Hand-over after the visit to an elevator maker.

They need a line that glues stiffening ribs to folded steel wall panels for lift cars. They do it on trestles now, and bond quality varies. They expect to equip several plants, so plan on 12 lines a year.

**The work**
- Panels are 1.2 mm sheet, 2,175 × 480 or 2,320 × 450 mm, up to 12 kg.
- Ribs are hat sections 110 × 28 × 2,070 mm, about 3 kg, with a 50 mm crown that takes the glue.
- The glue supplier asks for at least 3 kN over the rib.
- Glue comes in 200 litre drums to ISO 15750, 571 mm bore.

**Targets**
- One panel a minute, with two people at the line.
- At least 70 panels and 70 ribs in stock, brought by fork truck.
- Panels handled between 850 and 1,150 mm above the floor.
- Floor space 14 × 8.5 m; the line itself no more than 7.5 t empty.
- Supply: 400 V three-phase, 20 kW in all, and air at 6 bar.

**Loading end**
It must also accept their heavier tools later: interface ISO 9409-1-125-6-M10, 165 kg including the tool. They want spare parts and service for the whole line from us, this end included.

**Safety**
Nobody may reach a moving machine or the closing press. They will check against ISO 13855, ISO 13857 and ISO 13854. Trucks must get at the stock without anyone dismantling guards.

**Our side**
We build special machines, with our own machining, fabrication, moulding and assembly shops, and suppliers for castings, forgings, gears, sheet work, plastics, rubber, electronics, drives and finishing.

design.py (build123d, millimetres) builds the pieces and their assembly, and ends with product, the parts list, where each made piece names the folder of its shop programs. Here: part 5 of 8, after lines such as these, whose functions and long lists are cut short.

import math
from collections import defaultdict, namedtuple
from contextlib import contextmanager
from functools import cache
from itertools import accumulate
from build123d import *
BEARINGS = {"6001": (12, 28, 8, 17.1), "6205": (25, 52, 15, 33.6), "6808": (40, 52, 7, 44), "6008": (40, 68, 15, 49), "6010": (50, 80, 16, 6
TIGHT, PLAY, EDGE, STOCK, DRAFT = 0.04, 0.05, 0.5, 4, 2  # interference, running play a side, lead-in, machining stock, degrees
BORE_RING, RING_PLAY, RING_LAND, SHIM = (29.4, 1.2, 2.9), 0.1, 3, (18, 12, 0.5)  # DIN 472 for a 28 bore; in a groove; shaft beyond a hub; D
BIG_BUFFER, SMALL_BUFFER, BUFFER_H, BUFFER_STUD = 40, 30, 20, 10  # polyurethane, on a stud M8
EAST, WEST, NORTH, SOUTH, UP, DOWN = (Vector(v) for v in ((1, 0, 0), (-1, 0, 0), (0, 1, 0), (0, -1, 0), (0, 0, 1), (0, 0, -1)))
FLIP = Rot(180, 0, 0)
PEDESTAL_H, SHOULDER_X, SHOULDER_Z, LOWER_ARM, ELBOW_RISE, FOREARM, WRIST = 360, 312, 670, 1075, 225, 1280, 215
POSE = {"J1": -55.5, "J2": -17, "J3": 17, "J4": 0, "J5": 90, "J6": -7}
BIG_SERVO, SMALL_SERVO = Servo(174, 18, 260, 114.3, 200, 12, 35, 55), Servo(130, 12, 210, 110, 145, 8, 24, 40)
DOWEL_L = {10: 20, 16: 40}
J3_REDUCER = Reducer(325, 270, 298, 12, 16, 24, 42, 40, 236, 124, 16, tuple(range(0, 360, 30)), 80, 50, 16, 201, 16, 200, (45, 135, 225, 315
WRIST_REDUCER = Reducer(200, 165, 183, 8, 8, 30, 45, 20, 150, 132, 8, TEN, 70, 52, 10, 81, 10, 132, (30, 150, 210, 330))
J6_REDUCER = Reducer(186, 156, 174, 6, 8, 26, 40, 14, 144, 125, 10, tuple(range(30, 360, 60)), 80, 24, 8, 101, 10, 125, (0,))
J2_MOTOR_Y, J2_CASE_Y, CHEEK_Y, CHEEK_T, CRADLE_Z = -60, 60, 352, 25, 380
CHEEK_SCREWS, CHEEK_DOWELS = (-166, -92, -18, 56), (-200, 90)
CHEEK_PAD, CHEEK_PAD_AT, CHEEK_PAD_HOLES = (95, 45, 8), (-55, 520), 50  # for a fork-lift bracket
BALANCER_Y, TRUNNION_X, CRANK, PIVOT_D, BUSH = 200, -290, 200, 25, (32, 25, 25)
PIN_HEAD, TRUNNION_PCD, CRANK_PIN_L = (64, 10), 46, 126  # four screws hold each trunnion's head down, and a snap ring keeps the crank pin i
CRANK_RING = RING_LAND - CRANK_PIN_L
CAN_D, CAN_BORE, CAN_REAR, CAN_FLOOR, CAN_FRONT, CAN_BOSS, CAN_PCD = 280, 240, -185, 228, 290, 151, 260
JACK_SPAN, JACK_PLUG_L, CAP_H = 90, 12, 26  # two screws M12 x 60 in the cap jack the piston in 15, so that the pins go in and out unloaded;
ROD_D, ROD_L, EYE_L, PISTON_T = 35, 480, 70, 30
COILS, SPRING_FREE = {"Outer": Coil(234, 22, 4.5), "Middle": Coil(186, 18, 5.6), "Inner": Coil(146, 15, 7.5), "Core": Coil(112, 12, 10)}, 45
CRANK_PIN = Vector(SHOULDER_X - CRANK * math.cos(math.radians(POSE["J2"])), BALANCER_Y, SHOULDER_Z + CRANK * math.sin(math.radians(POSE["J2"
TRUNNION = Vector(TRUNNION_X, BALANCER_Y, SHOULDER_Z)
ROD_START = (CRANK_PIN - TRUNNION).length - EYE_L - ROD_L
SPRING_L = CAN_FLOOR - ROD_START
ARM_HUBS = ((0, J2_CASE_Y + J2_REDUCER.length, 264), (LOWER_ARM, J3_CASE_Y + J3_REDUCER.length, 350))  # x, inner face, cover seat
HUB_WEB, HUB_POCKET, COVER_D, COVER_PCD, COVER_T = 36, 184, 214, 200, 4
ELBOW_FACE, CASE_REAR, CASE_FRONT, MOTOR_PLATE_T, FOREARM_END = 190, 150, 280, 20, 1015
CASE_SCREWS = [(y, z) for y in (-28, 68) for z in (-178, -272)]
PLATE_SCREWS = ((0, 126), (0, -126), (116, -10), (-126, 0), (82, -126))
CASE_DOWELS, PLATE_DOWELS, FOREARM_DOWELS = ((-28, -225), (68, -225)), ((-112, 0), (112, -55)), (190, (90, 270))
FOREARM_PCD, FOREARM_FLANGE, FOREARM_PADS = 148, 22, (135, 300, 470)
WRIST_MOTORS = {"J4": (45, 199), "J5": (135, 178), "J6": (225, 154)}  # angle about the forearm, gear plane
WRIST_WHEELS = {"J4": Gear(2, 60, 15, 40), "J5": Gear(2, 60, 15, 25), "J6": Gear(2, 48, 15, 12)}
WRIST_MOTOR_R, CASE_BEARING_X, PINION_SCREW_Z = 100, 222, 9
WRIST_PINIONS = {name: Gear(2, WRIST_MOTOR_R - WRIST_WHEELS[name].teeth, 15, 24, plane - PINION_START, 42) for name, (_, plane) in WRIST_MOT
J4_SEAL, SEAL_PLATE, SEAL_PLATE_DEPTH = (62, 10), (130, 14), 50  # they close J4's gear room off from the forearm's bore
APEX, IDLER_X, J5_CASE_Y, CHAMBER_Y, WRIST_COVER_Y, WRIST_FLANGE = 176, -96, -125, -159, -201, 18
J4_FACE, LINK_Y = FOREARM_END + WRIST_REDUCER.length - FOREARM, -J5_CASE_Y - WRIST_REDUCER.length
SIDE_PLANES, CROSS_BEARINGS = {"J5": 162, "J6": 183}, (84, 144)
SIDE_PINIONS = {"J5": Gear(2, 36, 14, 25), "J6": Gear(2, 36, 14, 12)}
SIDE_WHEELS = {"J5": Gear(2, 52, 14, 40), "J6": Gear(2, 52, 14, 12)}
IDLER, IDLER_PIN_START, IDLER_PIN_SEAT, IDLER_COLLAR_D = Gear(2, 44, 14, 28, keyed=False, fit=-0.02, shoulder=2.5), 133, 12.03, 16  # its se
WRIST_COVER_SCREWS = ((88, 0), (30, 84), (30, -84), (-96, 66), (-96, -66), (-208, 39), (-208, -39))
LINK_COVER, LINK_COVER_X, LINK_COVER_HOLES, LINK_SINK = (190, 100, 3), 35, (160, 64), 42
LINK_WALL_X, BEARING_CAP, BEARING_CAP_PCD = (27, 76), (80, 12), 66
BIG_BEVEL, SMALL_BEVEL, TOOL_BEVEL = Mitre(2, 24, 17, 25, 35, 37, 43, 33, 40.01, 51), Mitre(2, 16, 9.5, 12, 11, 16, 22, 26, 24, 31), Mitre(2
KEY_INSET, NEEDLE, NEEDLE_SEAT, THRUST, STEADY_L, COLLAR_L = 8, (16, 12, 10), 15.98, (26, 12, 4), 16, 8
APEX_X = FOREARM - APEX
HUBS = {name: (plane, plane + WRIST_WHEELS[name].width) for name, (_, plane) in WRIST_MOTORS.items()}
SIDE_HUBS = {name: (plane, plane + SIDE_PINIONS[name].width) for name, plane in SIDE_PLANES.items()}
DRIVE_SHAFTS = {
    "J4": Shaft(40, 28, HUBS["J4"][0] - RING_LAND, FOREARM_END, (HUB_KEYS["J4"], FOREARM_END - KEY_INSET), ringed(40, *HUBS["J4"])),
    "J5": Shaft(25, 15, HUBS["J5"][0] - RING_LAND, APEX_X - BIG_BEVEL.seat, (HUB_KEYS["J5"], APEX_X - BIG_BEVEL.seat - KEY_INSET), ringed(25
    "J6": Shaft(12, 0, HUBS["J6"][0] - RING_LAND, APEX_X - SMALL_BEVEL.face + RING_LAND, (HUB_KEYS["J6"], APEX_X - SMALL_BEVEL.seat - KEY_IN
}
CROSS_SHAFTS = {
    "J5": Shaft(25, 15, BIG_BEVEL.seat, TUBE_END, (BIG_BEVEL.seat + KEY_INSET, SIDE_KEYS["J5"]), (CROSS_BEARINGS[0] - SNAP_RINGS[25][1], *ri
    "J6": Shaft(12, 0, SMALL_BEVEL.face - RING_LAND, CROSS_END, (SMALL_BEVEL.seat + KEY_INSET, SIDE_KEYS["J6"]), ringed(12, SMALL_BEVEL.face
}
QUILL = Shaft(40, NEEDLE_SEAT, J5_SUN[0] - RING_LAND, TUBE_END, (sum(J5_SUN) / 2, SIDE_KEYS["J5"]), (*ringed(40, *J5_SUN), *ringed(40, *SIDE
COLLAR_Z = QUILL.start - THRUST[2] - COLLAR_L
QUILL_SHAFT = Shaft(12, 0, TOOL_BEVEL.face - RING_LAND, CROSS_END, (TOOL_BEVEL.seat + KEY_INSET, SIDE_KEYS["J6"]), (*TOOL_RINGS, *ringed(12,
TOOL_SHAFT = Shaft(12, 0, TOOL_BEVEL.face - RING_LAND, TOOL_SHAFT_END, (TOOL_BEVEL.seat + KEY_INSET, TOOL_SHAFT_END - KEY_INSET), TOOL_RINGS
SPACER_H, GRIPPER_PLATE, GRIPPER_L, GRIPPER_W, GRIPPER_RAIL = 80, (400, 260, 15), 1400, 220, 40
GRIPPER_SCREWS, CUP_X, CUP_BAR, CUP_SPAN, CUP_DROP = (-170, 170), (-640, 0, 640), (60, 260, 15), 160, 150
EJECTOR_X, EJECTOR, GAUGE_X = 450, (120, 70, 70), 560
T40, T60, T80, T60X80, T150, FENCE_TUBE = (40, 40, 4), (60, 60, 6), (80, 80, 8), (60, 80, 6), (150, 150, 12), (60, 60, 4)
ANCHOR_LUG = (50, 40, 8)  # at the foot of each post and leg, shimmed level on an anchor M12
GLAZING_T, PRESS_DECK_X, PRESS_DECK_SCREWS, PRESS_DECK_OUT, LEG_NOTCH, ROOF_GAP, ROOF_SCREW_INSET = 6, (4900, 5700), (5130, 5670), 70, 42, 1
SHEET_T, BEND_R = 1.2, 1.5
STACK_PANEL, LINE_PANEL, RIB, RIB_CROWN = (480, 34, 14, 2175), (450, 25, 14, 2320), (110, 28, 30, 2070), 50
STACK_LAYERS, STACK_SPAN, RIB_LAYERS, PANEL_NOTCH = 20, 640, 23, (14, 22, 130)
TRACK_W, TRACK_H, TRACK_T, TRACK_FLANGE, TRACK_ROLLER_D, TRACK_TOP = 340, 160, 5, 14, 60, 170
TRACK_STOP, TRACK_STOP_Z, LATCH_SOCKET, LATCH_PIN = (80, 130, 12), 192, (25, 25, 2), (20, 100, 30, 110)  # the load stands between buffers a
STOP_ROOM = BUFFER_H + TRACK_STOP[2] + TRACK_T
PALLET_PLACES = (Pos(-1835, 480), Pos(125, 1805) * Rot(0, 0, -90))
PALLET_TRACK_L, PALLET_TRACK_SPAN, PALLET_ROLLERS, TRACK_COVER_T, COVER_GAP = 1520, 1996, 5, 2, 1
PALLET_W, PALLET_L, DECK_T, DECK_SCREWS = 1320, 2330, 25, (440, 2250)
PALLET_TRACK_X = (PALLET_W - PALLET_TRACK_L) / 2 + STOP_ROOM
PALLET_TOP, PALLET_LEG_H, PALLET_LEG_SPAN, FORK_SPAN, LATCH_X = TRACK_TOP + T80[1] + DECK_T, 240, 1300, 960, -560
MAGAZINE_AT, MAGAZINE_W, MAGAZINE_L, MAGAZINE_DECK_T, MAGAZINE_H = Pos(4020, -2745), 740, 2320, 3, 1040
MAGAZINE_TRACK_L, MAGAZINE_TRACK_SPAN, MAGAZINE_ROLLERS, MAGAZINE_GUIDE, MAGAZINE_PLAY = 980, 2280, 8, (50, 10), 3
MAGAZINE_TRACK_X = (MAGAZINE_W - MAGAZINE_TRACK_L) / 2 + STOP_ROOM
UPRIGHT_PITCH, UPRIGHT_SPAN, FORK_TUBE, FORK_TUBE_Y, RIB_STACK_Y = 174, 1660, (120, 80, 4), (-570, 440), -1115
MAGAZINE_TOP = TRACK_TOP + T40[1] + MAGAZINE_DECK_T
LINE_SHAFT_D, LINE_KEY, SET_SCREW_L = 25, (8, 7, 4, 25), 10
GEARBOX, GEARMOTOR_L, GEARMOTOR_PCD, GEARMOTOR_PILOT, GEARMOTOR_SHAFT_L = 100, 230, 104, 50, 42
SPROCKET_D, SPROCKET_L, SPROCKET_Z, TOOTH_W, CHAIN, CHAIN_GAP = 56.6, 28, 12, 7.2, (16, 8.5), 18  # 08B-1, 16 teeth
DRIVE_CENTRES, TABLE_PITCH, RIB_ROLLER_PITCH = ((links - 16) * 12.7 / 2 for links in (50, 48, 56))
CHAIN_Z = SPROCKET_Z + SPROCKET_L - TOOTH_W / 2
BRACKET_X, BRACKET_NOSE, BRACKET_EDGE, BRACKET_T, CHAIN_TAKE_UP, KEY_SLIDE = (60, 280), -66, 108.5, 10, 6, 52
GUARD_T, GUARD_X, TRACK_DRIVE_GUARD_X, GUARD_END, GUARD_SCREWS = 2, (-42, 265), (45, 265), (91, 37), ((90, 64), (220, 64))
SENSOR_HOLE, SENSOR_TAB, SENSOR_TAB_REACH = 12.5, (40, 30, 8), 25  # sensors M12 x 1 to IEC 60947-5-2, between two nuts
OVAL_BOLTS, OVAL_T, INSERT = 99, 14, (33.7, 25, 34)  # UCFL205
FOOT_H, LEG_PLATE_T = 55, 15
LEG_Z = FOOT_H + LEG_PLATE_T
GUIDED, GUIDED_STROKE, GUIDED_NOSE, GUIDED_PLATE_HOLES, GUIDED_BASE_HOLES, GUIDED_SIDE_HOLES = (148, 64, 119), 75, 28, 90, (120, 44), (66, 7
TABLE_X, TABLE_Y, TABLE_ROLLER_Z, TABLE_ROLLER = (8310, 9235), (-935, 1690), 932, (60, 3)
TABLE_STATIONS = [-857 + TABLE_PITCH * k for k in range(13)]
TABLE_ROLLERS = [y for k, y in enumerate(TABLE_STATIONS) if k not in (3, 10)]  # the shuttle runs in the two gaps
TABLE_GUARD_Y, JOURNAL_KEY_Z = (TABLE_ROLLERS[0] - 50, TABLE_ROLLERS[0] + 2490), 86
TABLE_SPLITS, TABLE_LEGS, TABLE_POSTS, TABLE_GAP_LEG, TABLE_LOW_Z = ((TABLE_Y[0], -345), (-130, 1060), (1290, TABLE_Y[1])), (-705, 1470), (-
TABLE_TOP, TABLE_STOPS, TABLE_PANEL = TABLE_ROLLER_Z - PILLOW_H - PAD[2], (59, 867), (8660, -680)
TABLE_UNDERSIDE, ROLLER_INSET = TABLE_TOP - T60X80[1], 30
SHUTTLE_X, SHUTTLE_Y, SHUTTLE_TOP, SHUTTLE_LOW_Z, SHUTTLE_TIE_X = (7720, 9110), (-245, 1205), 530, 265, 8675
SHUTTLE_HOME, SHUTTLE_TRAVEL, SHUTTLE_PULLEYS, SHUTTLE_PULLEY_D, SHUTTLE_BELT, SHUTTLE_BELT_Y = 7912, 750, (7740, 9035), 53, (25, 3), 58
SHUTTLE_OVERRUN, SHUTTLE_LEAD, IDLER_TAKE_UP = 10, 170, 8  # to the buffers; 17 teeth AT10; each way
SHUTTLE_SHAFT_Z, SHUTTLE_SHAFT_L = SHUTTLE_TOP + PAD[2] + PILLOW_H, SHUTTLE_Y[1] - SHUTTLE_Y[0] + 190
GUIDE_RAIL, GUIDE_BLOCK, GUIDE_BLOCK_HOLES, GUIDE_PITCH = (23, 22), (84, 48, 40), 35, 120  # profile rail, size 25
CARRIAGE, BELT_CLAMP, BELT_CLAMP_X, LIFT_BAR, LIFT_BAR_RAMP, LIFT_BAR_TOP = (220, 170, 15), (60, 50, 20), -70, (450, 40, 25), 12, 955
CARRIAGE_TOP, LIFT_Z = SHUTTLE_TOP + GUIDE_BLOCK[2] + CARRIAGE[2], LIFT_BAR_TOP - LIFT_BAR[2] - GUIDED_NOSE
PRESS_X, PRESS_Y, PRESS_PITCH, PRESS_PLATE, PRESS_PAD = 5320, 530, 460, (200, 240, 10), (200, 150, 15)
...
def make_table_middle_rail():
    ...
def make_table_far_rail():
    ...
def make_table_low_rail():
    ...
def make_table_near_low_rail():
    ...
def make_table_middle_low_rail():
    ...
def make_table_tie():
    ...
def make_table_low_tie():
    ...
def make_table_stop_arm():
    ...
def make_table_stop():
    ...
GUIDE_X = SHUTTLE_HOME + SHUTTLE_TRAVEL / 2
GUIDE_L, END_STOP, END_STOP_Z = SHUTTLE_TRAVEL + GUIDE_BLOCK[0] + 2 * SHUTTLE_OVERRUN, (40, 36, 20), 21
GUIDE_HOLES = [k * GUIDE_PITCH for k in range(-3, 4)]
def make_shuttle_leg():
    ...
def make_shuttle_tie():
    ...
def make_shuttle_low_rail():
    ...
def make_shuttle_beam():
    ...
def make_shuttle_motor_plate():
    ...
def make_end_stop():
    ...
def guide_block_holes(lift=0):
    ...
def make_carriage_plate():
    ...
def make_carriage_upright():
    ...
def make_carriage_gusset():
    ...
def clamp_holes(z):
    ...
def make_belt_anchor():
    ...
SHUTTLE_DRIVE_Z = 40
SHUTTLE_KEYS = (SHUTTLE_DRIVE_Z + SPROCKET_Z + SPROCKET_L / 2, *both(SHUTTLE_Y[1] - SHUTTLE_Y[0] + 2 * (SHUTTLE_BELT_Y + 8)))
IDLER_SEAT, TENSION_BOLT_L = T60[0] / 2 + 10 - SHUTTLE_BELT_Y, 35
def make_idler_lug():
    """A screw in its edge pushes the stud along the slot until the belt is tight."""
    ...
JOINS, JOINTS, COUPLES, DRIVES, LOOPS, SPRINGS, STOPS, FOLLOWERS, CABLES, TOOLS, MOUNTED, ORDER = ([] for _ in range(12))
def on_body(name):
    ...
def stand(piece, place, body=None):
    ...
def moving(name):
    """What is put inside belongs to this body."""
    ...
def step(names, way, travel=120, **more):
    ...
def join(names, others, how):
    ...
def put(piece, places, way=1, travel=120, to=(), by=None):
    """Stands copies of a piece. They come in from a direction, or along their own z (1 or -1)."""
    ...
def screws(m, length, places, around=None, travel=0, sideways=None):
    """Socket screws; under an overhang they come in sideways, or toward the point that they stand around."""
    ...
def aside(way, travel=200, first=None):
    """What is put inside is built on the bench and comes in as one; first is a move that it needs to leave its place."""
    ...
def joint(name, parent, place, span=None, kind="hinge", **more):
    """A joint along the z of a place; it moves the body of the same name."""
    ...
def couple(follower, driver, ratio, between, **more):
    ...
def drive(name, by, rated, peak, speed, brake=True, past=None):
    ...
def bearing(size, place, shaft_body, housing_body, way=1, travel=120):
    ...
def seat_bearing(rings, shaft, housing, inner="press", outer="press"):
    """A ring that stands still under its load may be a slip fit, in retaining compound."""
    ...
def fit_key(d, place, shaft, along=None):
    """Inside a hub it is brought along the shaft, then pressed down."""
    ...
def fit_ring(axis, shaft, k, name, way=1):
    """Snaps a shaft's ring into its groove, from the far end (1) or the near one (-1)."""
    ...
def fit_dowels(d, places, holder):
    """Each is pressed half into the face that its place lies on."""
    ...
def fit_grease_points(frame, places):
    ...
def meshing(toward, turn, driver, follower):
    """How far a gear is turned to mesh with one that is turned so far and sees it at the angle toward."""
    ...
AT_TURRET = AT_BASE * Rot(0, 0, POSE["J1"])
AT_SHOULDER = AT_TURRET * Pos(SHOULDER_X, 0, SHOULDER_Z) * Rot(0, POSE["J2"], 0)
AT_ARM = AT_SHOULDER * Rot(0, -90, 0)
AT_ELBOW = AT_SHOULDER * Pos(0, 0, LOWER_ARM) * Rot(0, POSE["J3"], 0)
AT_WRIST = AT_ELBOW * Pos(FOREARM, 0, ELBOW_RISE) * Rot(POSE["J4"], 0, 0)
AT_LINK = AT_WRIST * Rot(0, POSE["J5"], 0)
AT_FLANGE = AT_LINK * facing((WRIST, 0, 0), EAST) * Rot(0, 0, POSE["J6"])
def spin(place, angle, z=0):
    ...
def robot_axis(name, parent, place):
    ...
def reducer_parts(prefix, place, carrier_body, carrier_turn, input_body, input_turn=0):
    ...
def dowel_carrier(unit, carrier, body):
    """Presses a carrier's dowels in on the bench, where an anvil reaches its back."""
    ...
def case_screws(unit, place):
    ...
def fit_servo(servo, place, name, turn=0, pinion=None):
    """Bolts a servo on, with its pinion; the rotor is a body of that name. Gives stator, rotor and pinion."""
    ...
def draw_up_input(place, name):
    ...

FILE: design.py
def close_hub(hub, unit):
    x, inner, outer = hub
    screws(16, 60, on(AT_ARM * left(x, inner + HUB_WEB, 0), carrier_holes(unit)))
    put("Hub cover", AT_ARM * left(x, outer, 0))
    screws(6, 12, on(AT_ARM * left(x, outer, 0), ring(COVER_PCD, spread(4), COVER_T)))
    screws(8, 20, [AT_ARM * left(x, outer, 0) * HUB_PLUG])


def build_balancer():
    way, outward = (CRANK_PIN - TRUNNION).normalized(), axis_of(AT_TURRET * left(0, 0, 0))
    at = AT_TURRET * facing(TRUNNION, way, NORTH.cross(way))
    with aside(-axis_of(at), 500):
        on_body("balancer")
        can = put("Balancer can", at)
        put("Rod bush", spin(at, 0, CAN_FRONT - 30), to=can, by="press")
        for side in CAN_SIDES:
            put("Trunnion bush", spin(at * side, 0, -BUSH[2]), to=can, by="press")
        springs = [put(f"{name} balancer spring", spin(at, 0, CAN_FLOOR - SPRING_L), -1, 450)[0] for name in COILS]
        on_body("balancer rod")
        with aside(-axis_of(at), 600):
            put("Balancer rod", spin(at, 0, ROD_START))
            put("Balancer piston", spin(at, 0, ROD_START), -1)
            screws(20, 60, [spin(at, 0, ROD_START - 10) * FLIP])
        put("Rod end", spin(at, 0, ROD_START + ROD_L))  # while a press holds the piston in; the cap's jack screws then set the length
        on_body("balancer")
        put("Balancer cap", spin(at, 0, CAN_REAR) * FLIP)
        screws(8, 25, on(spin(at, 0, CAN_REAR) * FLIP, ring(CAN_PCD + 4, spread(6), 12)))
    on_body("J2")
    crank = AT_ARM * left(0, BALANCER_Y + 61, CRANK)
    pin = put("Crank pin", crank, travel=130, to=["Lower arm-1"], by="press")
    join(step([stand(f"Snap ring {PIVOT_D}", spin(crank, 0, CRANK_RING))], None, path=[outward * -10, axis_of(AT_SHOULDER) * 120]), pin, "snap")
    on_body("J1")
    fit_dowels(16, [AT_TURRET * left(x, CHEEK_Y, CRADLE_Z) for x in CHEEK_DOWELS], ["Turret-1"])
    with aside(outward):
        cheek = put("Balancer cheek", AT_TURRET * right(0, CHEEK_Y + CHEEK_T, 0))
        put("Cheek pad", AT_TURRET * left(CHEEK_PAD_AT[0], CHEEK_Y + CHEEK_T, CHEEK_PAD_AT[1]), to=cheek, by="weld")
    screws(16, 60, [AT_TURRET * left(x, CHEEK_Y + CHEEK_T, CRADLE_Z) for x in CHEEK_SCREWS])
    for name, seat, holder in (("Short trunnion", left(TRUNNION_X, CHEEK_Y + CHEEK_T, SHOULDER_Z), cheek), ("Long trunnion", LONG_TRUNNION_AT, ["Turret-1"])):
        put(name, AT_TURRET * seat, to=holder, by="press")
        screws(8, 25, on(spin(AT_TURRET * seat, 0, PIN_HEAD[1]), TRUNNION_SCREWS))
    with moving("balancer"):
        put("Jack plug", on(spin(at, 0, CAN_REAR) * FLIP, grid(JACK_SPAN, 0, CAP_H)), travel=20)
    joint("balancer", "J1", AT_TURRET * left(*TRUNNION))
    joint("balancer rod", "balancer", at, (-20, 180), "slide")
    LOOPS.append({"between": ["balancer rod", "J2"], "at": (AT_TURRET * Pos(CRANK_PIN)).position, "axis": outward})
    for spring in springs:
        SPRINGS.append({"copy": spring, "from": ["balancer", spin(at, 0, CAN_FLOOR).position], "to": ["balancer rod", spin(at, 0, CAN_FLOOR - SPRING_L).position]})


def build_elbow():
    case_at = AT_ELBOW * J3_CASE_AT
    on_body("J3")
    robot_axis("J3", "J2", case_at)
    with aside(-axis_of(case_at)):
        put("Elbow", AT_ELBOW)
        with aside(axis_of(case_at), 250):
            _, carrier, sun = step(reducer_parts("J3", case_at, "J2", -POSE["J3"], "J3 rotor"), UP)
            dowel_carrier(J3_REDUCER, carrier, "J2")
        case_screws(J3_REDUCER, case_at)
        fit_grease_points(AT_ELBOW, J3_GREASE)
        put("Harness clamp", AT_ELBOW * ELBOW_CLAMP, travel=20)
        motor = fit_servo(BIG_SERVO, AT_ELBOW * J3_MOTOR_AT, "J3 rotor")
        draw_up_input(AT_ELBOW * J3_MOTOR_AT, "J3 rotor")
    on_body("J2")
    close_hub(ARM_HUBS[1], J3_REDUCER)
    on_body("J3")
    couple("J3 rotor", "J3", -J3_REDUCER.ratio, [sun, carrier], unit=True)
    drive("J3", motor, 6400, 9800, 110)
    fit_dowels(10, [AT_ELBOW * along_forearm(ELBOW_FACE) * Pos(y, z) for y, z in CASE_DOWELS], ["Elbow-1"])
    put("Gear case", AT_ELBOW * along_forearm(CASE_REAR))
    screws(16, 70, [AT_ELBOW * along_forearm(CASE_REAR + CASE_PARTING) * Pos(y, z) for y, z in CASE_SCREWS])


def fit_needles(place, shaft, tube):
    put("Needle bearing", spin(place, 0, shaft.start), -1, to=tube, by="press")
    put("Needle bearing", spin(place, 0, shaft.end - NEEDLE[2]), to=tube, by="press")


def build_forearm():
    axis, shafts, wheels = AT_ELBOW * along_forearm(0), {}, {}
    fit_dowels(10, on(axis, ring(*FOREARM_DOWELS, CASE_FRONT)), ["Gear case-1"])
    fit_dowels(10, under([axis * Pos(y, z, CASE_REAR) for y, z in PLATE_DOWELS]), ["Gear case-1"])
    put("Forearm", spin(axis, 0, CASE_FRONT))
    screws(12, 45, under(on(axis, ring(FOREARM_PCD, spread(8), CASE_REAR + CASE_WALL))))
    for name, shaft in DRIVE_SHAFTS.items():  # three concentric shafts; the controller takes off the turns that J4 and J5 add to the axes beyond them, and the couples leave them out
        on_body(f"{name} shaft")
        joint(f"{name} shaft", "J3", spin(axis, 0, CASE_BEARING_X))
        with aside(-axis_of(axis), 1100):
            shafts[name] = put(f"{name} drive shaft", spin(axis, 0, shaft.start))
            if name == "J4":
                seat_bearing(bearing("6008", spin(axis, 0, CASE_BEARING_X), "J4 shaft", "J3", -1), shafts[name], ["Gear case-1"])
                for z, way in ((shaft.start, -1), (shaft.end - 20, 1)):
                    put("Shaft bush", spin(axis, 0, z), way, to=shafts[name], by="press")
            if name == "J5":
                for z, way in zip(both((shaft.end - shaft.start) // 3, (shaft.start + shaft.end - STEADY_L) / 2), (-1, 1)):
                    put("Steady bush", spin(axis, 0, z), way, 350, shafts[name], "glue")
                fit_needles(axis, shaft, shafts[name])
            if name == "J6":
                put("Thrust bearing", spin(axis, 0, DRIVE_SHAFTS["J5"].start - THRUST[2]), -1)
                put("Spring washer", spin(axis, 0, HUBS[name][1]), -1)
            else:
                fit_ring(axis, shaft, 1, shafts[name], -1)
            fit_key(shaft.d, spin(axis, 0, shaft.keys[0]), shafts[name])
            wheels[name] = put(f"{name} gear", spin(axis, 0, HUBS[name][0]), -1, to=shafts[name], by="glue")
            if name == "J6":
                put("Shim", spin(axis, 0, HUBS[name][0] - SHIM[2]), -1)
            fit_ring(axis, shaft, 0, shafts[name], -1)
    on_body("J3")
    wall_at = spin(axis, 0, FOREARM_END - SEAL_PLATE_DEPTH)
    with aside(axis_of(axis)):
        wall = put("Seal plate", wall_at, to=["Forearm-1"], by="press")
        put("J4 seal", spin(wall_at, 0, SEAL_PLATE[1] - J4_SEAL[1]), to=wall, by="press")
    fit_grease_points(spin(axis, 0, CASE_FRONT), J4_GREASE)
    with moving("J4 shaft"):
        fit_key(DRIVE_SHAFTS["J4"].d, spin(axis, 0, DRIVE_SHAFTS["J4"].keys[1]), shafts["J4"], axis_of(axis) * 120)
    plate_at = spin(axis, 0, CASE_REAR - MOTOR_PLATE_T)
    step([stand("Motor plate", plate_at)], None, path=[axis_of(axis) * -(DOWEL_L[10] / 2 + 0.5), UP * 320])
    fit_grease_points(plate_at, CASE_GREASE)
    screws(8, 25, under([plate_at * Pos(y, z, 9) for y, z in PLATE_SCREWS]), travel=38, sideways=Plane(plate_at).y_dir * 400)
    for name, (angle, _) in WRIST_MOTORS.items():
        turn = meshing(angle, 0, WRIST_WHEELS[name], WRIST_PINIONS[name])
        *motor, pinion = fit_servo(SMALL_SERVO, plate_at * WRIST_MOTOR_PLACES[name] * FLIP, f"{name} rotor", turn, f"{name} pinion")
        couple(f"{name} rotor", f"{name} shaft", -WRIST_WHEELS[name].teeth / WRIST_PINIONS[name].teeth, [pinion, *wheels[name]])
        drive(name, motor, *{"J4": (920, 2300, 150), "J5": (920, 2240, 150), "J6": (460, 1150, 220)}[name], past={"J5": "J4", "J6": "J5"}.get(name))
    case_at = spin(axis, 0, FOREARM_END)
    with aside(axis_of(axis), 150):
        _, carrier, sun = step(reducer_parts("Wrist", case_at, "J4", POSE["J4"], "J4 shaft"), UP)
        dowel_carrier(WRIST_REDUCER, carrier, "J4")
    case_screws(WRIST_REDUCER, case_at)
    join([sun], shafts["J4"], "glue")
    robot_axis("J4", "J3", case_at)
    couple("J4 shaft", "J4", WRIST_REDUCER.ratio, [sun, carrier], unit=True)


def fit_bevels(apex, shafts, housing=()):
    """Keys nested mitre wheels to two concentric shafts. The outer one seats on the tube's end, and in a housing a ball bearing locates it; the inner one runs on it, between a thrust bearing and a snap ring."""
    wheels = {}
    for name, gear, piece in (("J5", BIG_BEVEL, "Large bevel"), ("J6", SMALL_BEVEL, "Small bevel")):
        body, *shaft = shafts[name]
        on_body(body)
        if name == "J6":
            put("Thrust bearing", spin(apex, 0, gear.end), -1, 30)
        fit_key(gear.bore, spin(apex, 0, gear.seat + KEY_INSET), shaft, -axis_of(apex) * 30)
        if name == "J5" and housing:
            with aside(-axis_of(apex), 50):
                wheels[name] = put(piece, apex, to=shaft, by="glue")
                seat_bearing(bearing("6808", spin(apex, 0, gear.shoulder), body, "J4"), wheels[name], housing, outer="glue")
        else:
            wheels[name] = put(piece, apex, -1, 50, shaft, "glue")
    fit_ring(apex, CROSS_SHAFTS["J6"], 0, shaft, -1)
    return wheels


def build_wrist():
    first, idle, last = (AT_WRIST * right(x, 0, 0) for x in (-APEX, IDLER_X, 0))
    outward, shafts, pinions = axis_of(first), {}, {}
    driving = fit_bevels(AT_ELBOW * along_forearm(APEX_X) * FLIP, {name: [f"{name} shaft", f"{name} drive shaft-1"] for name in CROSS_SHAFTS}, ["Wrist housing-1"])
    on_body("J4")
    housing = put("Wrist housing", AT_WRIST, -axis_of(AT_WRIST * J4_FACE_AT))
    screws(8, 30, on(AT_WRIST * facing((J4_FACE + WRIST_FLANGE, 0, 0), EAST), carrier_holes(WRIST_REDUCER)))
    post = put("Idler pin", spin(idle, 0, IDLER_PIN.start), to=housing, by="press")
    with aside(outward, 220):
        for name, cross in CROSS_SHAFTS.items():
            on_body(f"{name} cross shaft")
            joint(f"{name} cross shaft", "J4", spin(first, 0, 150))
            shaft = put(f"{name} cross shaft", spin(first, 0, cross.start), travel=200)
            if name == "J5":
                fit_needles(first, cross, shaft)
                fit_ring(first, cross, 0, shaft, -1)
                for z in CROSS_BEARINGS:
                    seat_bearing(bearing("6205", spin(first, 0, z), "J5 cross shaft", "J4"), shaft, housing)
                fit_ring(first, cross, 1, shaft)
            else:
                put("Thrust bearing", spin(first, 0, CROSS_SHAFTS["J5"].end))
            fit_key(cross.d, spin(first, 0, cross.keys[1]), shaft)
            pinions[name] = put(f"{name} side pinion", spin(first, 0, SIDE_PLANES[name]), to=shaft, by="glue")
            if name == "J6":
                put("Shim", spin(first, 0, SIDE_HUBS[name][1]))  # chosen for 0.05 of end play
            fit_ring(first, cross, -1, shaft)
            shafts[name] = [f"{name} cross shaft", *shaft]
        driven = fit_bevels(first, shafts)
    for name in CROSS_SHAFTS:
        couple(f"{name} shaft", f"{name} cross shaft", 1, driving[name] + driven[name])
    idler_turn = meshing(0, 0, SIDE_PINIONS["J5"], IDLER)
    turn = meshing(0, idler_turn, IDLER, SIDE_WHEELS["J5"])
    last = spin(last, turn)
    on_body("J4")
    case_at = AT_WRIST * J5_CASE_AT
    with aside(-outward, 120):
        _, carrier, sun = step(reducer_parts("Wrist", case_at, "J5", POSE["J5"], "J5 input", -turn), UP)
        dowel_carrier(WRIST_REDUCER, carrier, "J5")
    case_screws(WRIST_REDUCER, case_at)
    robot_axis("J5", "J4", case_at)
    couple("J5 input", "J5", -WRIST_REDUCER.ratio, [sun, carrier], unit=True)
    with aside(outward, 220):
        on_body("J5 input")
        quill = put("J5 quill", spin(last, 0, QUILL.start), to=[sun], by="glue")
        fit_needles(last, QUILL, quill)
        for k in (1, 2):
            fit_ring(last, QUILL, k, quill)
        for z in QUILL.keys:
            fit_key(QUILL.d, spin(last, 0, z), quill)
        wheels = {"J5": put("J5 side gear", spin(last, 0, SIDE_PLANES["J5"]), to=quill, by="glue")}
        fit_ring(last, QUILL, 3, quill)
        on_body("J6 input")
        shaft = put("J6 quill shaft", spin(last, 0, QUILL_SHAFT.start), travel=200)
        put("Thrust bearing", spin(last, 0, QUILL.end))
        fit_key(QUILL_SHAFT.d, spin(last, 0, QUILL_SHAFT.keys[1]), shaft)
        wheels["J6"] = put("J6 side gear", spin(last, 0, SIDE_PLANES["J6"]), to=shaft, by="glue")
        put("Shim", spin(last, 0, SIDE_HUBS["J6"][1]))
        fit_ring(last, QUILL_SHAFT, 3, shaft)
        put("Thrust bearing", spin(last, 0, QUILL.start - THRUST[2]), -1)
        put("Thrust collar", spin(last, 0, COLLAR_Z), -1, to=shaft, by="glue")
        for k in (2, 1):
            fit_ring(last, QUILL_SHAFT, k, shaft, -1)
        fit_key(QUILL_SHAFT.d, spin(last, 0, QUILL_SHAFT.keys[0]), shaft)
    with moving("J5 input"):
        put(f"Snap ring {QUILL.d}", spin(last, 0, QUILL.rings[0]), -1, QUILL.start, quill, "snap")
    with aside(-outward, 50):
        mitre = put("Tool bevel", last, to=shaft, by="glue")
        seat_bearing(bearing("6205", spin(last, 0, TOOL_BEVEL.shoulder), "J6 input", "J5"), mitre, ["Wrist link-1"])
    fit_ring(last, QUILL_SHAFT, 0, shaft, -1)
    for name, plane in SIDE_PLANES.items():
        on_body(f"{name} idler")
        with aside(outward):
            idler = put("Idler gear", spin(idle, idler_turn, plane))
            seat_bearing(bearing("6001", spin(idle, 0, plane + IDLER.shoulder), "J4", f"{name} idler"), post, idler)
            put("Idler circlip", spin(idle, 0, plane + IDLER_RING_Z), travel=10, to=idler, by="snap")
        with moving("J4"):
            if name == "J5":
                put("Idler spacer", spin(idle, 0, plane + IDLER_RING_Z))
            else:
                fit_ring(idle, IDLER_PIN, 0, post)
        joint(f"{name} idler", "J4", spin(idle, 0, plane))
        joint(f"{name} input", "J4", spin(last, 0, plane))
        couple(f"{name} idler", f"{name} input", -SIDE_WHEELS[name].teeth / IDLER.teeth, idler + wheels[name])
        couple(f"{name} cross shaft", f"{name} idler", -IDLER.teeth / SIDE_PINIONS[name].teeth, pinions[name] + idler)
    on_body("J4")
    put("Wrist cover", AT_WRIST * right(0, WRIST_COVER_Y, 0))
    screws(6, 12, [AT_WRIST * right(x, WRIST_COVER_Y - COVER_T, z) for x, z in WRIST_COVER_SCREWS])
    fit_grease_points(AT_WRIST * right(0, WRIST_COVER_Y, 0), WRIST_GREASE)
    fit_wrist_link(mitre, -turn)

def fit_wrist_link(mitre, turn):
    cap_at, inward = AT_LINK * facing((LINK_WALL_X[1], 0, 0), EAST), axis_of(AT_LINK * left(0, 0, 0))
    axis = spin(cap_at, turn, -LINK_WALL_X[1])
    with aside(inward):
        on_body("J5")
        link = put("Wrist link", AT_LINK)
        rings = bearing("6205", spin(axis, 0, TOOL_BEVEL.shoulder), "J6 sun", "J5", travel=160)
        cap = put("Bearing cap", cap_at, travel=160)
        screws(5, 20, on(cap_at, ring(BEARING_CAP_PCD, spread(4), BEARING_CAP[1])), travel=120)
        on_body("J6 sun")
        with aside(axis_of(axis)):
            shaft = put("J6 input shaft", spin(axis, 0, TOOL_SHAFT.start))
            seat_bearing(bearing("6001", spin(cap_at, 0, BEARING_CAP[1] - BEARINGS["6001"][2]), "J6 sun", "J5"), shaft, cap)
            fit_ring(axis, TOOL_SHAFT, 1, shaft, -1)
            for z in TOOL_SHAFT.keys:
                fit_key(TOOL_SHAFT.d, spin(axis, 0, z), shaft)
        driven = step([stand("Tool bevel", axis)], None, path=[axis_of(axis) * -32, inward * 120])
        seat_bearing(rings, driven, link)
        join(driven, shaft, "glue")
        join(step([stand(f"Snap ring {TOOL_SHAFT.d}", spin(axis, 0, TOOL_SHAFT.rings[0]))], None, path=[axis_of(axis) * -10, inward * 120]), shaft, "snap")
    on_body("J5")
    screws(8, 130, on(AT_LINK * left(0, LINK_Y - LINK_SINK, 0), carrier_holes(WRIST_REDUCER)))
    put("Link cover", AT_LINK * left(LINK_COVER_X, LINK_Y, 0))
    screws(5, 12, on(AT_LINK * left(LINK_COVER_X, LINK_Y, 0), grid(*LINK_COVER_HOLES, LINK_COVER[2])))
    fit_grease_points(AT_LINK * left(LINK_COVER_X, LINK_Y, 0), LINK_GREASE)
    case_at = AT_LINK * J6_CASE_AT
    with aside(axis_of(axis), 120):
        _, carrier, sun = step(reducer_parts("J6", case_at, "J6", POSE["J6"], "J6 sun", turn), UP)
        dowel_carrier(J6_REDUCER, carrier, "J6")
    case_screws(J6_REDUCER, case_at)
    join([sun], shaft, "glue")
    joint("J6 sun", "J5", case_at)
    robot_axis("J6", "J5", case_at)
    couple("J6 sun", "J6", J6_REDUCER.ratio, [sun, carrier], unit=True)
    couple("J6 input", "J6 sun", -1, mitre + driven)
    TOOLS.append({"on": carrier, "at": AT_FLANGE.position, "payload_kg": 165})


CUP_NAME = "flat nitrile suction cup 100 mm, 265 N, on a sprung stem M16"


def build_gripper():
    on_body("J6")
    down, rails = axis_of(AT_FLANGE), SPACER_H + GRIPPER_PLATE[2]
    with aside(down):
        flange = put("Tool flange", AT_FLANGE)
        neck = put("Tool neck", spin(AT_FLANGE, 0, 20), to=flange, by="weld")
        put("Gripper plate", spin(AT_FLANGE, 0, SPACER_H), to=neck, by="weld")
    screws(10, 30, on(AT_FLANGE, carrier_holes(J6_REDUCER, 14)), travel=120)
    middle, bars = rails + GRIPPER_RAIL / 2, rails + GRIPPER_RAIL
    put("Gripper rail", [AT_FLANGE * facing((-GRIPPER_L / 2, side * GRIPPER_W / 2, middle), EAST) for side in (-1, 1)], down)
    screws(8, 55, on(AT_FLANGE, rail_screws(bars)))
    put("Gripper tie", [AT_FLANGE * facing((x, (GRIPPER_RAIL - GRIPPER_W) / 2, middle), NORTH) for x in GRIPPER_ENDS], down)
    for side in (NORTH, SOUTH):
        screws(8, 55, [AT_FLANGE * facing((x, side.Y * (GRIPPER_W + GRIPPER_RAIL) / 2, middle), side) for x in GRIPPER_ENDS])
    for x in (*CUP_X, EJECTOR_X):
        put("Cup bar", AT_FLANGE * Pos(x, 0, bars))
        face = AT_FLANGE * Pos(x, 0, bars + CUP_BAR[2])
        screws(8, 75, on(face, grid(0, GRIPPER_W)))
        if x:
            put("Nut", under(on(AT_FLANGE * Pos(x, 0, rails), grid(0, GRIPPER_W))), travel=30)
        for stem in on(face, grid(0, CUP_SPAN)) if x in CUP_X else ():
            step([stand("Cup stem", stem), stand("Suction cup", spin(stem, 0, CUP_DROP - 26))], down)
    top = AT_FLANGE * Pos(EJECTOR_X, 0, bars) * FLIP
    put("Vacuum ejector", top)
    screws(5, 12, on(top, grid(0, EJECTOR[1] + 14, 4)))
    put("Vacuum gauge", AT_FLANGE * Pos(GAUGE_X, GRIPPER_W / 2, rails) * FLIP, travel=20, to=["Gripper rail-2"], by="clamp")
    on_body("floor")


def piece_name(make):
    return make.__name__.removeprefix("make_").replace("_", " ").capitalize()


@cache
def extent(make):
    return Solid.from_bounding_box(make().bounding_box())


def gap(a, b):
    """How far two boxes lie apart along each axis; less than 0 where they overlap."""
    return [max(a0 - b1, b0 - a1) for a0, a1, b0, b1 in zip(a.min, a.max, b.min, b.max)]


class Weldment:
    """A frame: each member comes in from a free side and is welded to those that it butts on."""

    standing = []

    def __init__(self, frame=Pos()):
        self.frame, self.boxes = frame, {}

    def add(self, make, places):
        piece, names = piece_name(make), []
        for place in on(self.frame, places):
            box = (place * extent(make)).bounding_box()
            blocks = lambda other, way: all(g < -0.01 for g, w in zip(gap(box, other), way) if not w) and (other.center() - box.center()).dot(way) > 0 and max(gap(box, other)) < 125
            way = next((w for w in (UP, EAST, WEST, NORTH, SOUTH, DOWN) if not any(blocks(other, w) for other in self.standing)), UP)
            butts = [name for name, other in self.boxes.items() if max(gap(box, other)) < 0.01 and sorted(gap(box, other))[1] < -1]
            names += put(piece, place, way, to=butts, by="weld")
            self.boxes[names[-1]] = box
            self.standing.append(box)
        return names

    def posts(self, make, xs, ys, z=0):
        return self.add(make, [Pos(x, y, z) for x in xs for y in ys])

    def along(self, make, x, ys, zs):
        return self.add(make, [facing((x, y, z), EAST) for z in zs for y in ys])

    def across(self, make, xs, y, zs):
        return self.add(make, [facing((x, y, z), NORTH, WEST) for z in zs for x in xs])


def roller_track(place, side, end, length, count, load, out):
    """A track whose load stands against a buffer. Gives its frame, its rollers, and the step that drops the pin in behind the load."""
    frame, inset = Weldment(place), TRACK_W / 2
    sides = frame.add(side, [right(0, y + TRACK_T / 2, 0) for y in both(TRACK_W - TRACK_T)])
    frame.add(end, [facing((x - TRACK_T / 2, 0, TRACK_H / 2), EAST) for x in both(length - TRACK_T)])
    holders = [sides[out == SOUTH]]
    if side is make_magazine_track_side:
        holders, inset = [put("Magazine track flange", place * Pos(0, 0, z), travel=200, to=sides, by="weld")[0] for z in (0, 62, 124)], inset + TRACK_FLANGE
    else:
        stations = roller_stations(length, count)
        frame.posts(make_pallet_track_cover, [(a + b) / 2 for a, b in zip(stations, stations[1:])], [0], TRACK_H - TRACK_COVER_T)
    MOUNTED.extend(sides)
    stop = level((length / 2 - TRACK_T, -out.Y * 60, TRACK_STOP_Z), WEST)
    frame.add(make_track_stop, [stop])
    latch = place * Pos(length / 2 - STOP_ROOM - load - LATCH_PIN[2] / 2 - EDGE, -out.Y * (inset + LATCH_SOCKET[0] / 2))
    socket = put("Latch socket", latch, to=holders, by="weld")
    rollers = put("Track roller", [place * left(x, 0, TRACK_TOP - TRACK_ROLLER_D / 2) for x in roller_stations(length, count)], UP, to=sides, by="rests")
    put("Stop buffer", spin(place * stop, 0, TRACK_STOP[2]), travel=15)
    return frame, rollers, lambda: put("Latch pin", spin(latch, 0, TRACK_H), to=socket, by="rests")


def pile(piece, place, pitch, count, ground):
    for k in range(count):
        ground = put(piece, Pos(0, 0, k * pitch) * place, UP, to=ground, by="rests")


def anchored(frame, posts):
    """Welds a lug to the foot of each post; the floor holds the lugs."""
    MOUNTED.extend(frame.add(make_anchor_lug, [Pos(frame.boxes[post].min.X - ANCHOR_LUG[0] / 2, frame.boxes[post].center().Y) for post in posts]))


def build_pallets():
    for place in PALLET_PLACES:
        rollers, latches = [], []
        for y, out in zip(both(PALLET_TRACK_SPAN), (SOUTH, NORTH)):
            track, row, latch = roller_track(place * Pos(PALLET_TRACK_X, y), make_pallet_track_side, make_pallet_track_end, PALLET_TRACK_L, PALLET_ROLLERS, PALLET_W, out)
            track.add(make_pallet_guide, [facing((x, out.Y * TRACK_W / 2, 30), out.cross(UP), out) for x in both(60, LATCH_X - PALLET_TRACK_X)])
            rollers.append(row[1:-1])
            latches.append(latch)
        frame, z = Weldment(place), TRACK_TOP + T80[1] / 2
        with aside(UP, 400):
            frame.across(make_pallet_side_beam, both(PALLET_W - T80[0]), -PALLET_L / 2, [z])
            runners = frame.along(make_pallet_cross_beam, T80[0] - PALLET_W / 2, (*both(PALLET_L - T80[0]), 0), [z])
            frame.posts(make_pallet_leg, both(PALLET_W + T60[0]), both(PALLET_LEG_SPAN), TRACK_TOP + T80[1] - PALLET_LEG_H)
            frame.add(make_fork_guide, [left(0, y, TRACK_TOP - 45) for y in both(FORK_SPAN)])
        for runner, row, latch in zip(runners, rollers, latches):
            join([runner], row, "rests")
            latch()
        for x, stack in zip(both(PALLET_W / 2), both(STACK_SPAN)):
            board = put("Pallet board", place * facing((x, -PALLET_L / 2, PALLET_TOP - DECK_T / 2), NORTH, WEST), UP)
            screws(6, 40, on(place * Pos(x, 0), grid(*DECK_SCREWS, PALLET_TOP)))
            pile("Stacked panel", place * lying(stack, -STACK_PANEL[3] / 2, PALLET_TOP), STACK_PANEL[1], STACK_LAYERS, board)


def lying(x, y, z):
    """Work that lies across the line, from y on."""
    return facing((x, y, z), NORTH, WEST)


def build_magazine():
    rollers, latches = [], []
    for y, out in zip(both(MAGAZINE_TRACK_SPAN), (SOUTH, NORTH)):
        track, row, latch = roller_track(MAGAZINE_AT * Pos(MAGAZINE_TRACK_X, y), make_magazine_track_side, make_magazine_track_end, MAGAZINE_TRACK_L, MAGAZINE_ROLLERS, MAGAZINE_W, out)
        track.add(make_magazine_guide, [level((0, out.Y * (MAGAZINE_L / 2 + MAGAZINE_PLAY) - y, TRACK_H), out)])
        rollers.append(row[2:-1])
        latches.append(latch)
    frame, z, start, end = Weldment(MAGAZINE_AT), TRACK_TOP + T40[1] / 2, T40[0] - MAGAZINE_W / 2, (T40[0] - MAGAZINE_L) / 2
    with aside(UP, 400):
        frame.across(make_magazine_side_beam, both(MAGAZINE_W - T40[0]), -MAGAZINE_L / 2, [z])
        runners = frame.along(make_magazine_cross_beam, start, (end, -end, *both(UPRIGHT_SPAN)), [z])
        frame.along(make_fork_pocket, -MAGAZINE_W / 2, FORK_TUBE_Y, [TRACK_TOP - FORK_TUBE[1] / 2])
        deck = frame.add(make_magazine_deck, [Pos(0, 0, MAGAZINE_TOP - MAGAZINE_DECK_T)])
        frame.posts(make_magazine_upright, both(MAGAZINE_W - T40[0]), [end], MAGAZINE_TOP)
        frame.add(make_magazine_end_plate, [left(0, end, (MAGAZINE_TOP + MAGAZINE_H - T40[1]) / 2)])
        frame.along(make_magazine_cross_beam, start, [end], [MAGAZINE_H - T40[1] / 2])
        frame.posts(make_magazine_upright, [k * UPRIGHT_PITCH for k in range(-2, 3)], both(UPRIGHT_SPAN), MAGAZINE_TOP)
    for runner, row, latch in zip(runners, rollers, latches):
        join([runner], row, "rests")
        latch()
    outer = BEND_R + SHEET_T
    pitch = RIB[1] - 2 * outer + math.sqrt(4 * outer ** 2 - (outer + BEND_R) ** 2)  # each rib sits on the shoulders of the one below
    for k in range(4):
        pile("Rib", MAGAZINE_AT * lying((k - 1.5) * UPRIGHT_PITCH, RIB_STACK_Y, MAGAZINE_TOP), pitch, RIB_LAYERS, deck)


GEARMOTOR_NAME = "geared motor, helical, 400 V 0.37 kW, 25:1, 56 rpm at 50 Hz, for inverters to 100 Hz, shaft 25"
PILLOW_NAME, OVAL_NAME = "cast plummer housing with a sealed ball bearing, bore 25", "cast two-bolt flange housing with a sealed ball bearing, bore 25"
GUIDED_NAME = "guided air cylinder, bore 50, stroke 75, cushioned, with reed switches and load-holding valve"
GUIDE_NAME, IDLER_NAME = "profile rail guide, size 25, with a sealed block", "timing idler AT10, 17 teeth, with ball bearings, on a stud M12"


def pair(fixed, mobile, place, body, way=1, travel=120, shift=Pos(), **more):
    """A bought unit: its fixed piece, and the piece that moves with another body."""
    return step([stand(fixed, place), stand(mobile, place * shift, body)], way if isinstance(way, Vector) else axis_of(place) * way, travel, **more)


def legs_on_feet(frame, leg, xs, ys, sole=make_leg_plate, foot="Levelling foot"):
    MOUNTED.extend(put(foot, [frame.frame * Pos(x, y) for x in xs for y in ys]))
    put("Foot nut", [frame.frame * Pos(x, y, FOOT_H) * FLIP for x in xs for y in ys], UP)
    frame.posts(sole, xs, ys, FOOT_H)
    frame.posts(leg, xs, ys, LEG_Z)


def fit_sprocket(place, body, piece="Sprocket"):
    with moving(body):
        sprocket = put(piece, place, travel=60)
        put("Set screw", place * set_screw_at(9), travel=15)
    return sprocket


def fit_belt(piece, place, width):
    return step([stand(piece, spin(place, 0, -width / 2))], None, in_place="threaded")[0]


def key_at(axis, z):
    return axis * facing((LINE_SHAFT_D / 2 - LINE_KEY[2], 0, z), EAST, UP)


def weld_bracket(frame, place, bracket=make_motor_bracket, ends=(GUARD_X[0], GUARD_X[1] - GUARD_T)):
    """A motor bracket, with the plates that close the ends of its guard."""
    frame.add(bracket, [place])
    frame.add(make_guard_end, [place * facing((x, 0.5, BRACKET_T + GUARD_END[1] / 2), EAST) for x in ends])


def fit_flanged_unit(place, body, shaft):
    join(pair("Flanged unit", "Flanged unit ring", place, body, travel=50, shift=Pos(0, 0, 2))[1:], shaft, "press")  # locked by the ring's own grub screws
    screws(12, 25, on(place, grid(OVAL_BOLTS, 0, OVAL_T)))


SENSORS = {}


def fit_sensors(frame, name, places, holder=make_sensor_tab):
    """Each looks along the z of its place."""
    frame.add(holder, places)
    SENSORS[name] = on(frame.frame, places)
    for place in SENSORS[name]:
        with aside(-axis_of(place), 40):
            put("Panel sensor", place)
            put("Sensor nut", place * FLIP, travel=40)
        put("Sensor nut", spin(place, 0, SENSOR_TAB[2]), travel=25)


def fit_gearmotor(place, name, wheel, guard_path, guard=("Chain guard", GUARD_X), **screw_way):
    """Turns a wheel of the named joint by a chain. The place lies on its axis, in the bracket, with x toward the motor."""
    at, rotor = place * Pos(DRIVE_CENTRES, 0), f"{name} motor"
    sprocket = step([stand("Sprocket", spin(at, 0, SPROCKET_Z), rotor)], -Plane(at).y_dir)
    motor = pair("Gearmotor", "Gearmotor shaft", at, rotor, -1, GEARMOTOR_SHAFT_L + 4)
    screws(8, 20, on(at, gearmotor_holes(BRACKET_T)))
    with moving(rotor):
        put("Set screw", at * set_screw_at(SPROCKET_Z + 9), travel=15)
    joint(rotor, "floor", at)
    couple(rotor, name, None, sprocket + wheel, belt=fit_belt("Drive chain", spin(place, 0, CHAIN_Z), CHAIN[0]))
    piece, (start, _) = guard
    step([stand(piece, place * facing((start, 0, 0), EAST))], None, path=guard_path)
    screws(5, 10, [place * Pos(x, y, BRACKET_T + GUARD_T) for x, y in GUARD_SCREWS], **screw_way)
    return motor


def fit_pillow_blocks(places, body, journals):
    for place, journal in zip(places, journals):
        join(pair("Pillow block", "Pillow block ring", place, body, shift=Pos(0, 0, -14))[1:], [journal], "press")  # locked by the ring's own grub screws


def carried(piece, name, place, way, span, guided=False):
    """Work that lies on belts or rollers and travels with them."""
    with moving(name):
        work = put(piece, place, UP, 40)
    joint(name, "floor", facing(place.position, way), span, "slide", **{"lifts_off" if guided else "loose": True})  # it only lies there, and friction takes it along
    return work


def shuttle_carriage(name, y, out):
    """A carriage with its lift; gives the clamp that holds it to the belt."""
    at, lift = Pos(SHUTTLE_HOME, y), Pos(SHUTTLE_HOME, y, LIFT_Z) * Rot(0, 0, 90 - 90 * out.Y)
    _, runner = pair("Guide rail", "Guide block", Pos(GUIDE_X, y, SHUTTLE_TOP), name, shift=Pos(-SHUTTLE_TRAVEL / 2, 0))
    covered, *free = [Pos(GUIDE_X + x, y, SHUTTLE_TOP + GUIDE_RAIL[1] - 9) for x in GUIDE_HOLES]
    step([stand("Screw M6x25", covered)], None, path=[UP * 60], aside={runner: EAST * GUIDE_PITCH})
    screws(6, 25, free)
    with moving(name):
        frame, anchor = Weldment(at), Pos(BELT_CLAMP_X, out.Y * SHUTTLE_BELT_Y, CARRIAGE_TOP)
        with aside(UP):
            frame.add(make_carriage_plate, [Pos(0, 0, CARRIAGE_TOP - CARRIAGE[2])])
            frame.add(make_carriage_upright, [level((0, -out.Y * GUIDED[1] / 2, LIFT_Z), -out)])
            frame.add(make_carriage_gusset, [facing((out.Y * 5, -out.Y * (GUIDED[1] / 2 + 12), CARRIAGE_TOP), UP.cross(out), -out)])
            frame.add(make_belt_anchor, [anchor])
        screws(6, 25, on(at * Pos(0, 0, SHUTTLE_TOP), guide_block_holes(CARRIAGE[2])))
        clamp_at = spin(at * anchor, 0, BELT_CLAMP[2] + SHUTTLE_BELT[1])
        clamp = put("Belt clamp", clamp_at)
        screws(6, 25, on(clamp_at, clamp_holes(6)))
        cylinder = pair("Guided cylinder", "Guided cylinder slide", lift, f"{name} lift")
        screws(8, 75, on(lift, guided_side_holes()))
    with moving(f"{name} lift"):
        put("Lift bar", at * facing((-LIFT_BAR[0] / 2, 0, LIFT_BAR_TOP - LIFT_BAR[2] / 2), EAST), UP)
        put("Bar screw", on(at, grid(GUIDED_PLATE_HOLES, 0, LIFT_BAR_TOP - 0.2)), travel=45)
    joint(name, "floor", facing((SHUTTLE_HOME, y, SHUTTLE_TOP + 15), EAST), (-SHUTTLE_OVERRUN, SHUTTLE_TRAVEL + SHUTTLE_OVERRUN), "slide")
    joint(f"{name} lift", name, lift, (0, GUIDED_STROKE), "slide")
    drive(f"{name} lift", cylinder, 980, 1170, 75)  # its brake is the load-holding valve
    return clamp


def build_shuttle():
    frame, half, middle = Weldment(), T60[0] / 2, sum(SHUTTLE_Y) / 2
    legs_on_feet(frame, make_shuttle_leg, SHUTTLE_X, SHUTTLE_Y)
    frame.along(make_shuttle_low_rail, SHUTTLE_X[0] + half, SHUTTLE_Y, [SHUTTLE_LOW_Z])
    frame.across(make_shuttle_tie, SHUTTLE_X, SHUTTLE_Y[0] + half, [SHUTTLE_LOW_Z])
    frame.along(make_shuttle_beam, SHUTTLE_X[0] - half, SHUTTLE_Y, [SHUTTLE_TOP - half])
    frame.across(make_shuttle_tie, (*SHUTTLE_X, SHUTTLE_TIE_X), SHUTTLE_Y[0] + half, [SHUTTLE_TOP - half])
    frame.add(make_shuttle_motor_plate, [Pos((SHUTTLE_TIE_X + SHUTTLE_X[1]) / 2, middle + 70, SHUTTLE_TOP - T60[1] - 10)])
    frame.add(make_bearing_pad, [Pos(SHUTTLE_PULLEYS[1], y, SHUTTLE_TOP) for y in SHUTTLE_Y])
    stops = [level((GUIDE_X - way.X * (GUIDE_L / 2 + BUFFER_H + END_STOP[2]), y, SHUTTLE_TOP + END_STOP_Z), way) for y in SHUTTLE_Y for way in (EAST, WEST)]
    frame.add(make_end_stop, stops)
    for stop in stops:
        put("Stop buffer", spin(stop, 0, END_STOP[2]), travel=15)
    fit_sensors(frame, "shuttle", [Pos(x, SHUTTLE_Y[0] + half + SENSOR_TAB_REACH, SHUTTLE_TOP - 25) * Rot(0, 0, 90) for x in both(SHUTTLE_TRAVEL + CARRIAGE[0] - 8, GUIDE_X)])
    sides = list(zip(("near shuttle", "far shuttle"), SHUTTLE_Y, (SOUTH, NORTH)))
    frame.add(make_idler_lug, [level((SHUTTLE_PULLEYS[0], y + out.Y * half, SHUTTLE_SHAFT_Z), out) for _, y, out in sides])
    axis = facing((SHUTTLE_PULLEYS[1], middle, SHUTTLE_SHAFT_Z), SOUTH, WEST)
    drive_at = spin(axis, 0, SHUTTLE_DRIVE_Z)
    weld_bracket(frame, drive_at)
    pillows = [level((SHUTTLE_PULLEYS[1], y, SHUTTLE_SHAFT_Z), out) for _, y, out in sides]
    fit_flanged_unit(drive_at * FLIP, "shuttle shaft", ["Shuttle shaft-1"])
    with moving("shuttle shaft"):
        with aside(SOUTH, SHUTTLE_SHAFT_L):
            shaft = put("Shuttle shaft", spin(axis, 0, -SHUTTLE_SHAFT_L / 2))
            put("Shaft key", key_at(axis, SHUTTLE_KEYS[0]), travel=10, to=shaft, by="press")
        sprocket = put("Sprocket", spin(drive_at, 0, SPROCKET_Z), travel=SHUTTLE_SHAFT_L / 2)
        put("Set screw", drive_at * set_screw_at(SPROCKET_Z + 9), travel=15)
    fit_pillow_blocks(pillows, "shuttle shaft", shaft * 2)
    with moving("shuttle shaft"):
        put("Shaft key", [key_at(axis, z) for z in SHUTTLE_KEYS[1:]], travel=10, to=shaft, by="press")
    joint("shuttle shaft", "floor", axis * FLIP)
    drive("near shuttle", fit_gearmotor(drive_at, "shuttle shaft", sprocket, [WEST * 60, SOUTH * 100, UP * 200], travel=100, sideways=UP * 200), 2000, 3600, 150, brake=False)
    for (name, y, out), pillow in zip(sides, pillows):
        screws(10, 25, on(pillow, pillow_bolts()))
        with moving("shuttle shaft"):
            hub = facing(pillow.position + out * SHUTTLE_BELT_Y, out, WEST)
            pulley = put("Timing pulley", hub)
            put("Set screw", hub * set_screw_at(24), travel=15)
        tail = level((SHUTTLE_PULLEYS[0], y + out.Y * SHUTTLE_BELT_Y, SHUTTLE_SHAFT_Z), out)
        idler = pair("Idler stud", "Timing idler", tail, f"{name} idler")[1:]
        put("Idler nut", spin(tail, 0, IDLER_SEAT - 10) * FLIP, travel=20)
        put("Tension bolt", facing(spin(tail, 0, IDLER_SEAT - 5).position + EAST * (6 + TENSION_BOLT_L), EAST), travel=TENSION_BOLT_L + 5)
        joint(f"{name} idler", "floor", tail)
        clamp = shuttle_carriage(name, y, out)
        belt = fit_belt("Shuttle belt", level(tail.position, SOUTH), SHUTTLE_BELT[0])
        if out == SOUTH:
            couple("shuttle shaft", name, 360 / SHUTTLE_LEAD, pulley + clamp, belt=belt)
        else:
            couple(name, "shuttle shaft", SHUTTLE_LEAD / 360, clamp + pulley, belt=belt)
        couple(f"{name} idler", "shuttle shaft", None, idler + pulley, belt=belt)


def table_frame(frame):
    (near, far), half, rail_z = TABLE_X, T80[0] / 2, TABLE_TOP - T60X80[1] / 2
    legs_on_feet(frame, make_table_leg, [near], (*TABLE_LEGS, *TABLE_POSTS, TABLE_GAP_LEG), make_table_leg_plate, "Square foot")
    legs_on_feet(frame, make_table_leg, [far], TABLE_LEGS, make_table_leg_plate, "Square foot")
    for rail, x, y in ((make_table_low_rail, far, TABLE_LEGS[0]), (make_table_near_low_rail, near, TABLE_LEGS[0]), (make_table_middle_low_rail, near, TABLE_POSTS[0])):
        frame.across(rail, [x], y + half, [TABLE_LOW_Z])
    frame.along(make_table_low_tie, near + half, TABLE_LEGS, [TABLE_LOW_Z])
    frame.posts(make_table_post, [far], TABLE_POSTS, TABLE_LOW_Z + T60X80[1] / 2)
    frame.across(make_table_rail, [far], TABLE_Y[0], [rail_z])
    for rail, (start, _) in zip((make_table_near_rail, make_table_middle_rail, make_table_far_rail), TABLE_SPLITS):
        frame.across(rail, [near], start, [rail_z])
    frame.along(make_table_tie, near + T60X80[0] / 2, (*TABLE_LEGS, *TABLE_POSTS), [rail_z])
    stop_x = far - T60X80[0] / 2 - T80[0]
    frame.along(make_table_stop_arm, stop_x, TABLE_STOPS, [rail_z])
    frame.add(make_table_stop, [level((stop_x, y, TABLE_ROLLER_Z + 10), WEST) for y in TABLE_STOPS])
    frame.add(make_bearing_pad, [Pos(x, y, TABLE_TOP) * Rot(0, 0, 90) for x, row in zip(TABLE_X, (TABLE_ROLLERS, TABLE_STATIONS)) for y in row])


def chain_rollers(names, wheels, places, driven, piece):
    """A loop from each roller to the next, in two planes by turns: every sprocket is half wrapped."""
    for k, place in enumerate(places[:-1]):
        follower, driver = (k, k + 1) if k < driven else (k + 1, k)
        chain = fit_belt(piece(places[k + 1].position.Y - place.position.Y), spin(place, 0, k % 2 * CHAIN_GAP), CHAIN[0])
        couple(names[follower], names[driver], None, [wheels[follower], wheels[driver]], belt=chain)


def build_table():
    frame, driven, sprockets = Weldment(), 6, []
    names = [f"table roller {k}" for k in range(1, len(TABLE_ROLLERS) + 1)]
    drive_at = facing((TABLE_X[0] - T60X80[0] / 2, TABLE_ROLLERS[driven], TABLE_ROLLER_Z), WEST, DOWN)
    guard_at = level((TABLE_X[1] + T60X80[0] / 2, TABLE_GUARD_Y[0], TABLE_ROLLER_Z), EAST)
    table_frame(frame)
    weld_bracket(frame, drive_at)
    fit_sensors(frame, "table", [Pos(TABLE_PANEL[0] + 100, TABLE_POSTS[1] + T60X80[0] / 2 + SENSOR_TAB_REACH, TABLE_TOP - 25) * Rot(0, 0, 90)])
    for name, y in zip(names, TABLE_ROLLERS):
        ends, keyed = [level((x, y, TABLE_ROLLER_Z), out) for x, out in zip(TABLE_X, (WEST, EAST))], (name == names[driven], True)
        with aside(UP, first=EAST * 45 if all(keyed) else None):
            with moving(name):
                shell, journals = put("Roller tube", spin(ends[0], 0, -ROLLER_INSET) * FLIP), []
                for end, key, turn in zip(ends, keyed, (-90, 0)):
                    at = spin(end, turn, -ROLLER_INSET)
                    journals += put("Drive journal" if key else "Roller journal", at, to=shell, by="weld")
            fit_pillow_blocks(ends, name, journals)
        screws(10, 25, [bolt for end in ends for bolt in on(end, pillow_bolts())])
        with moving(name):
            for end, key, turn, journal in zip(ends, keyed, (-90, 0), journals):
                if key:
                    put("Shaft key", key_at(spin(end, turn), JOURNAL_KEY_Z - ROLLER_INSET), travel=10, to=[journal], by="press")
        sprockets += fit_sprocket(spin(ends[1], 0, 10 + SPROCKET_Z), name, "Double sprocket")
        joint(name, "floor", ends[0])
    wheel = fit_sprocket(spin(drive_at, 0, SPROCKET_Z), names[driven])
    drive(names[driven], fit_gearmotor(drive_at, names[driven], wheel, [WEST * 45]), 30, 45, 672, brake=False)  # at 100 Hz: 0.35 m/s
    with aside(EAST):
        back = put("Table guard back", guard_at)
        put("Guard end", [guard_at * facing((x, 0, GUARD_T + GUARD_END[1] / 2), EAST) for x in (0, TABLE_GUARD_L - GUARD_T)], EAST, to=back, by="weld")
    chain_rollers(names, sprockets, [level((TABLE_X[1] + 10 + CHAIN_Z, y, TABLE_ROLLER_Z), EAST) for y in TABLE_ROLLERS], driven, lambda span: "Table gap chain" if span > 1.5 * TABLE_PITCH else "Table chain")
    put("Table guard", [lying(*(guard_at * Pos(x, 0, GUARD_T)).position) for x in (0, TABLE_GUARD_L / 2)], EAST)
    screws(5, 12, [guard_at * Pos(x, -TABLE_GUARD_DROP, 2 * GUARD_T) for x in TABLE_GUARD_SCREWS])
    carried("Wall panel", "panel 3", lying(*TABLE_PANEL, TABLE_ROLLER_Z + TABLE_ROLLER[0] / 2), NORTH, (-400, 400))


PRESS_DECK_AT = Pos(PRESS_X, 0, PRESS_DECK_Z)


def weld_tabs(at, tabs, holders):
    for tab, holder in zip(on(at, tabs), holders):
        put("Glazing tab", spin(tab, 0, -GLAZING_T - SENSOR_TAB[2]), Plane(tab).x_dir, 20, [holder], "weld")
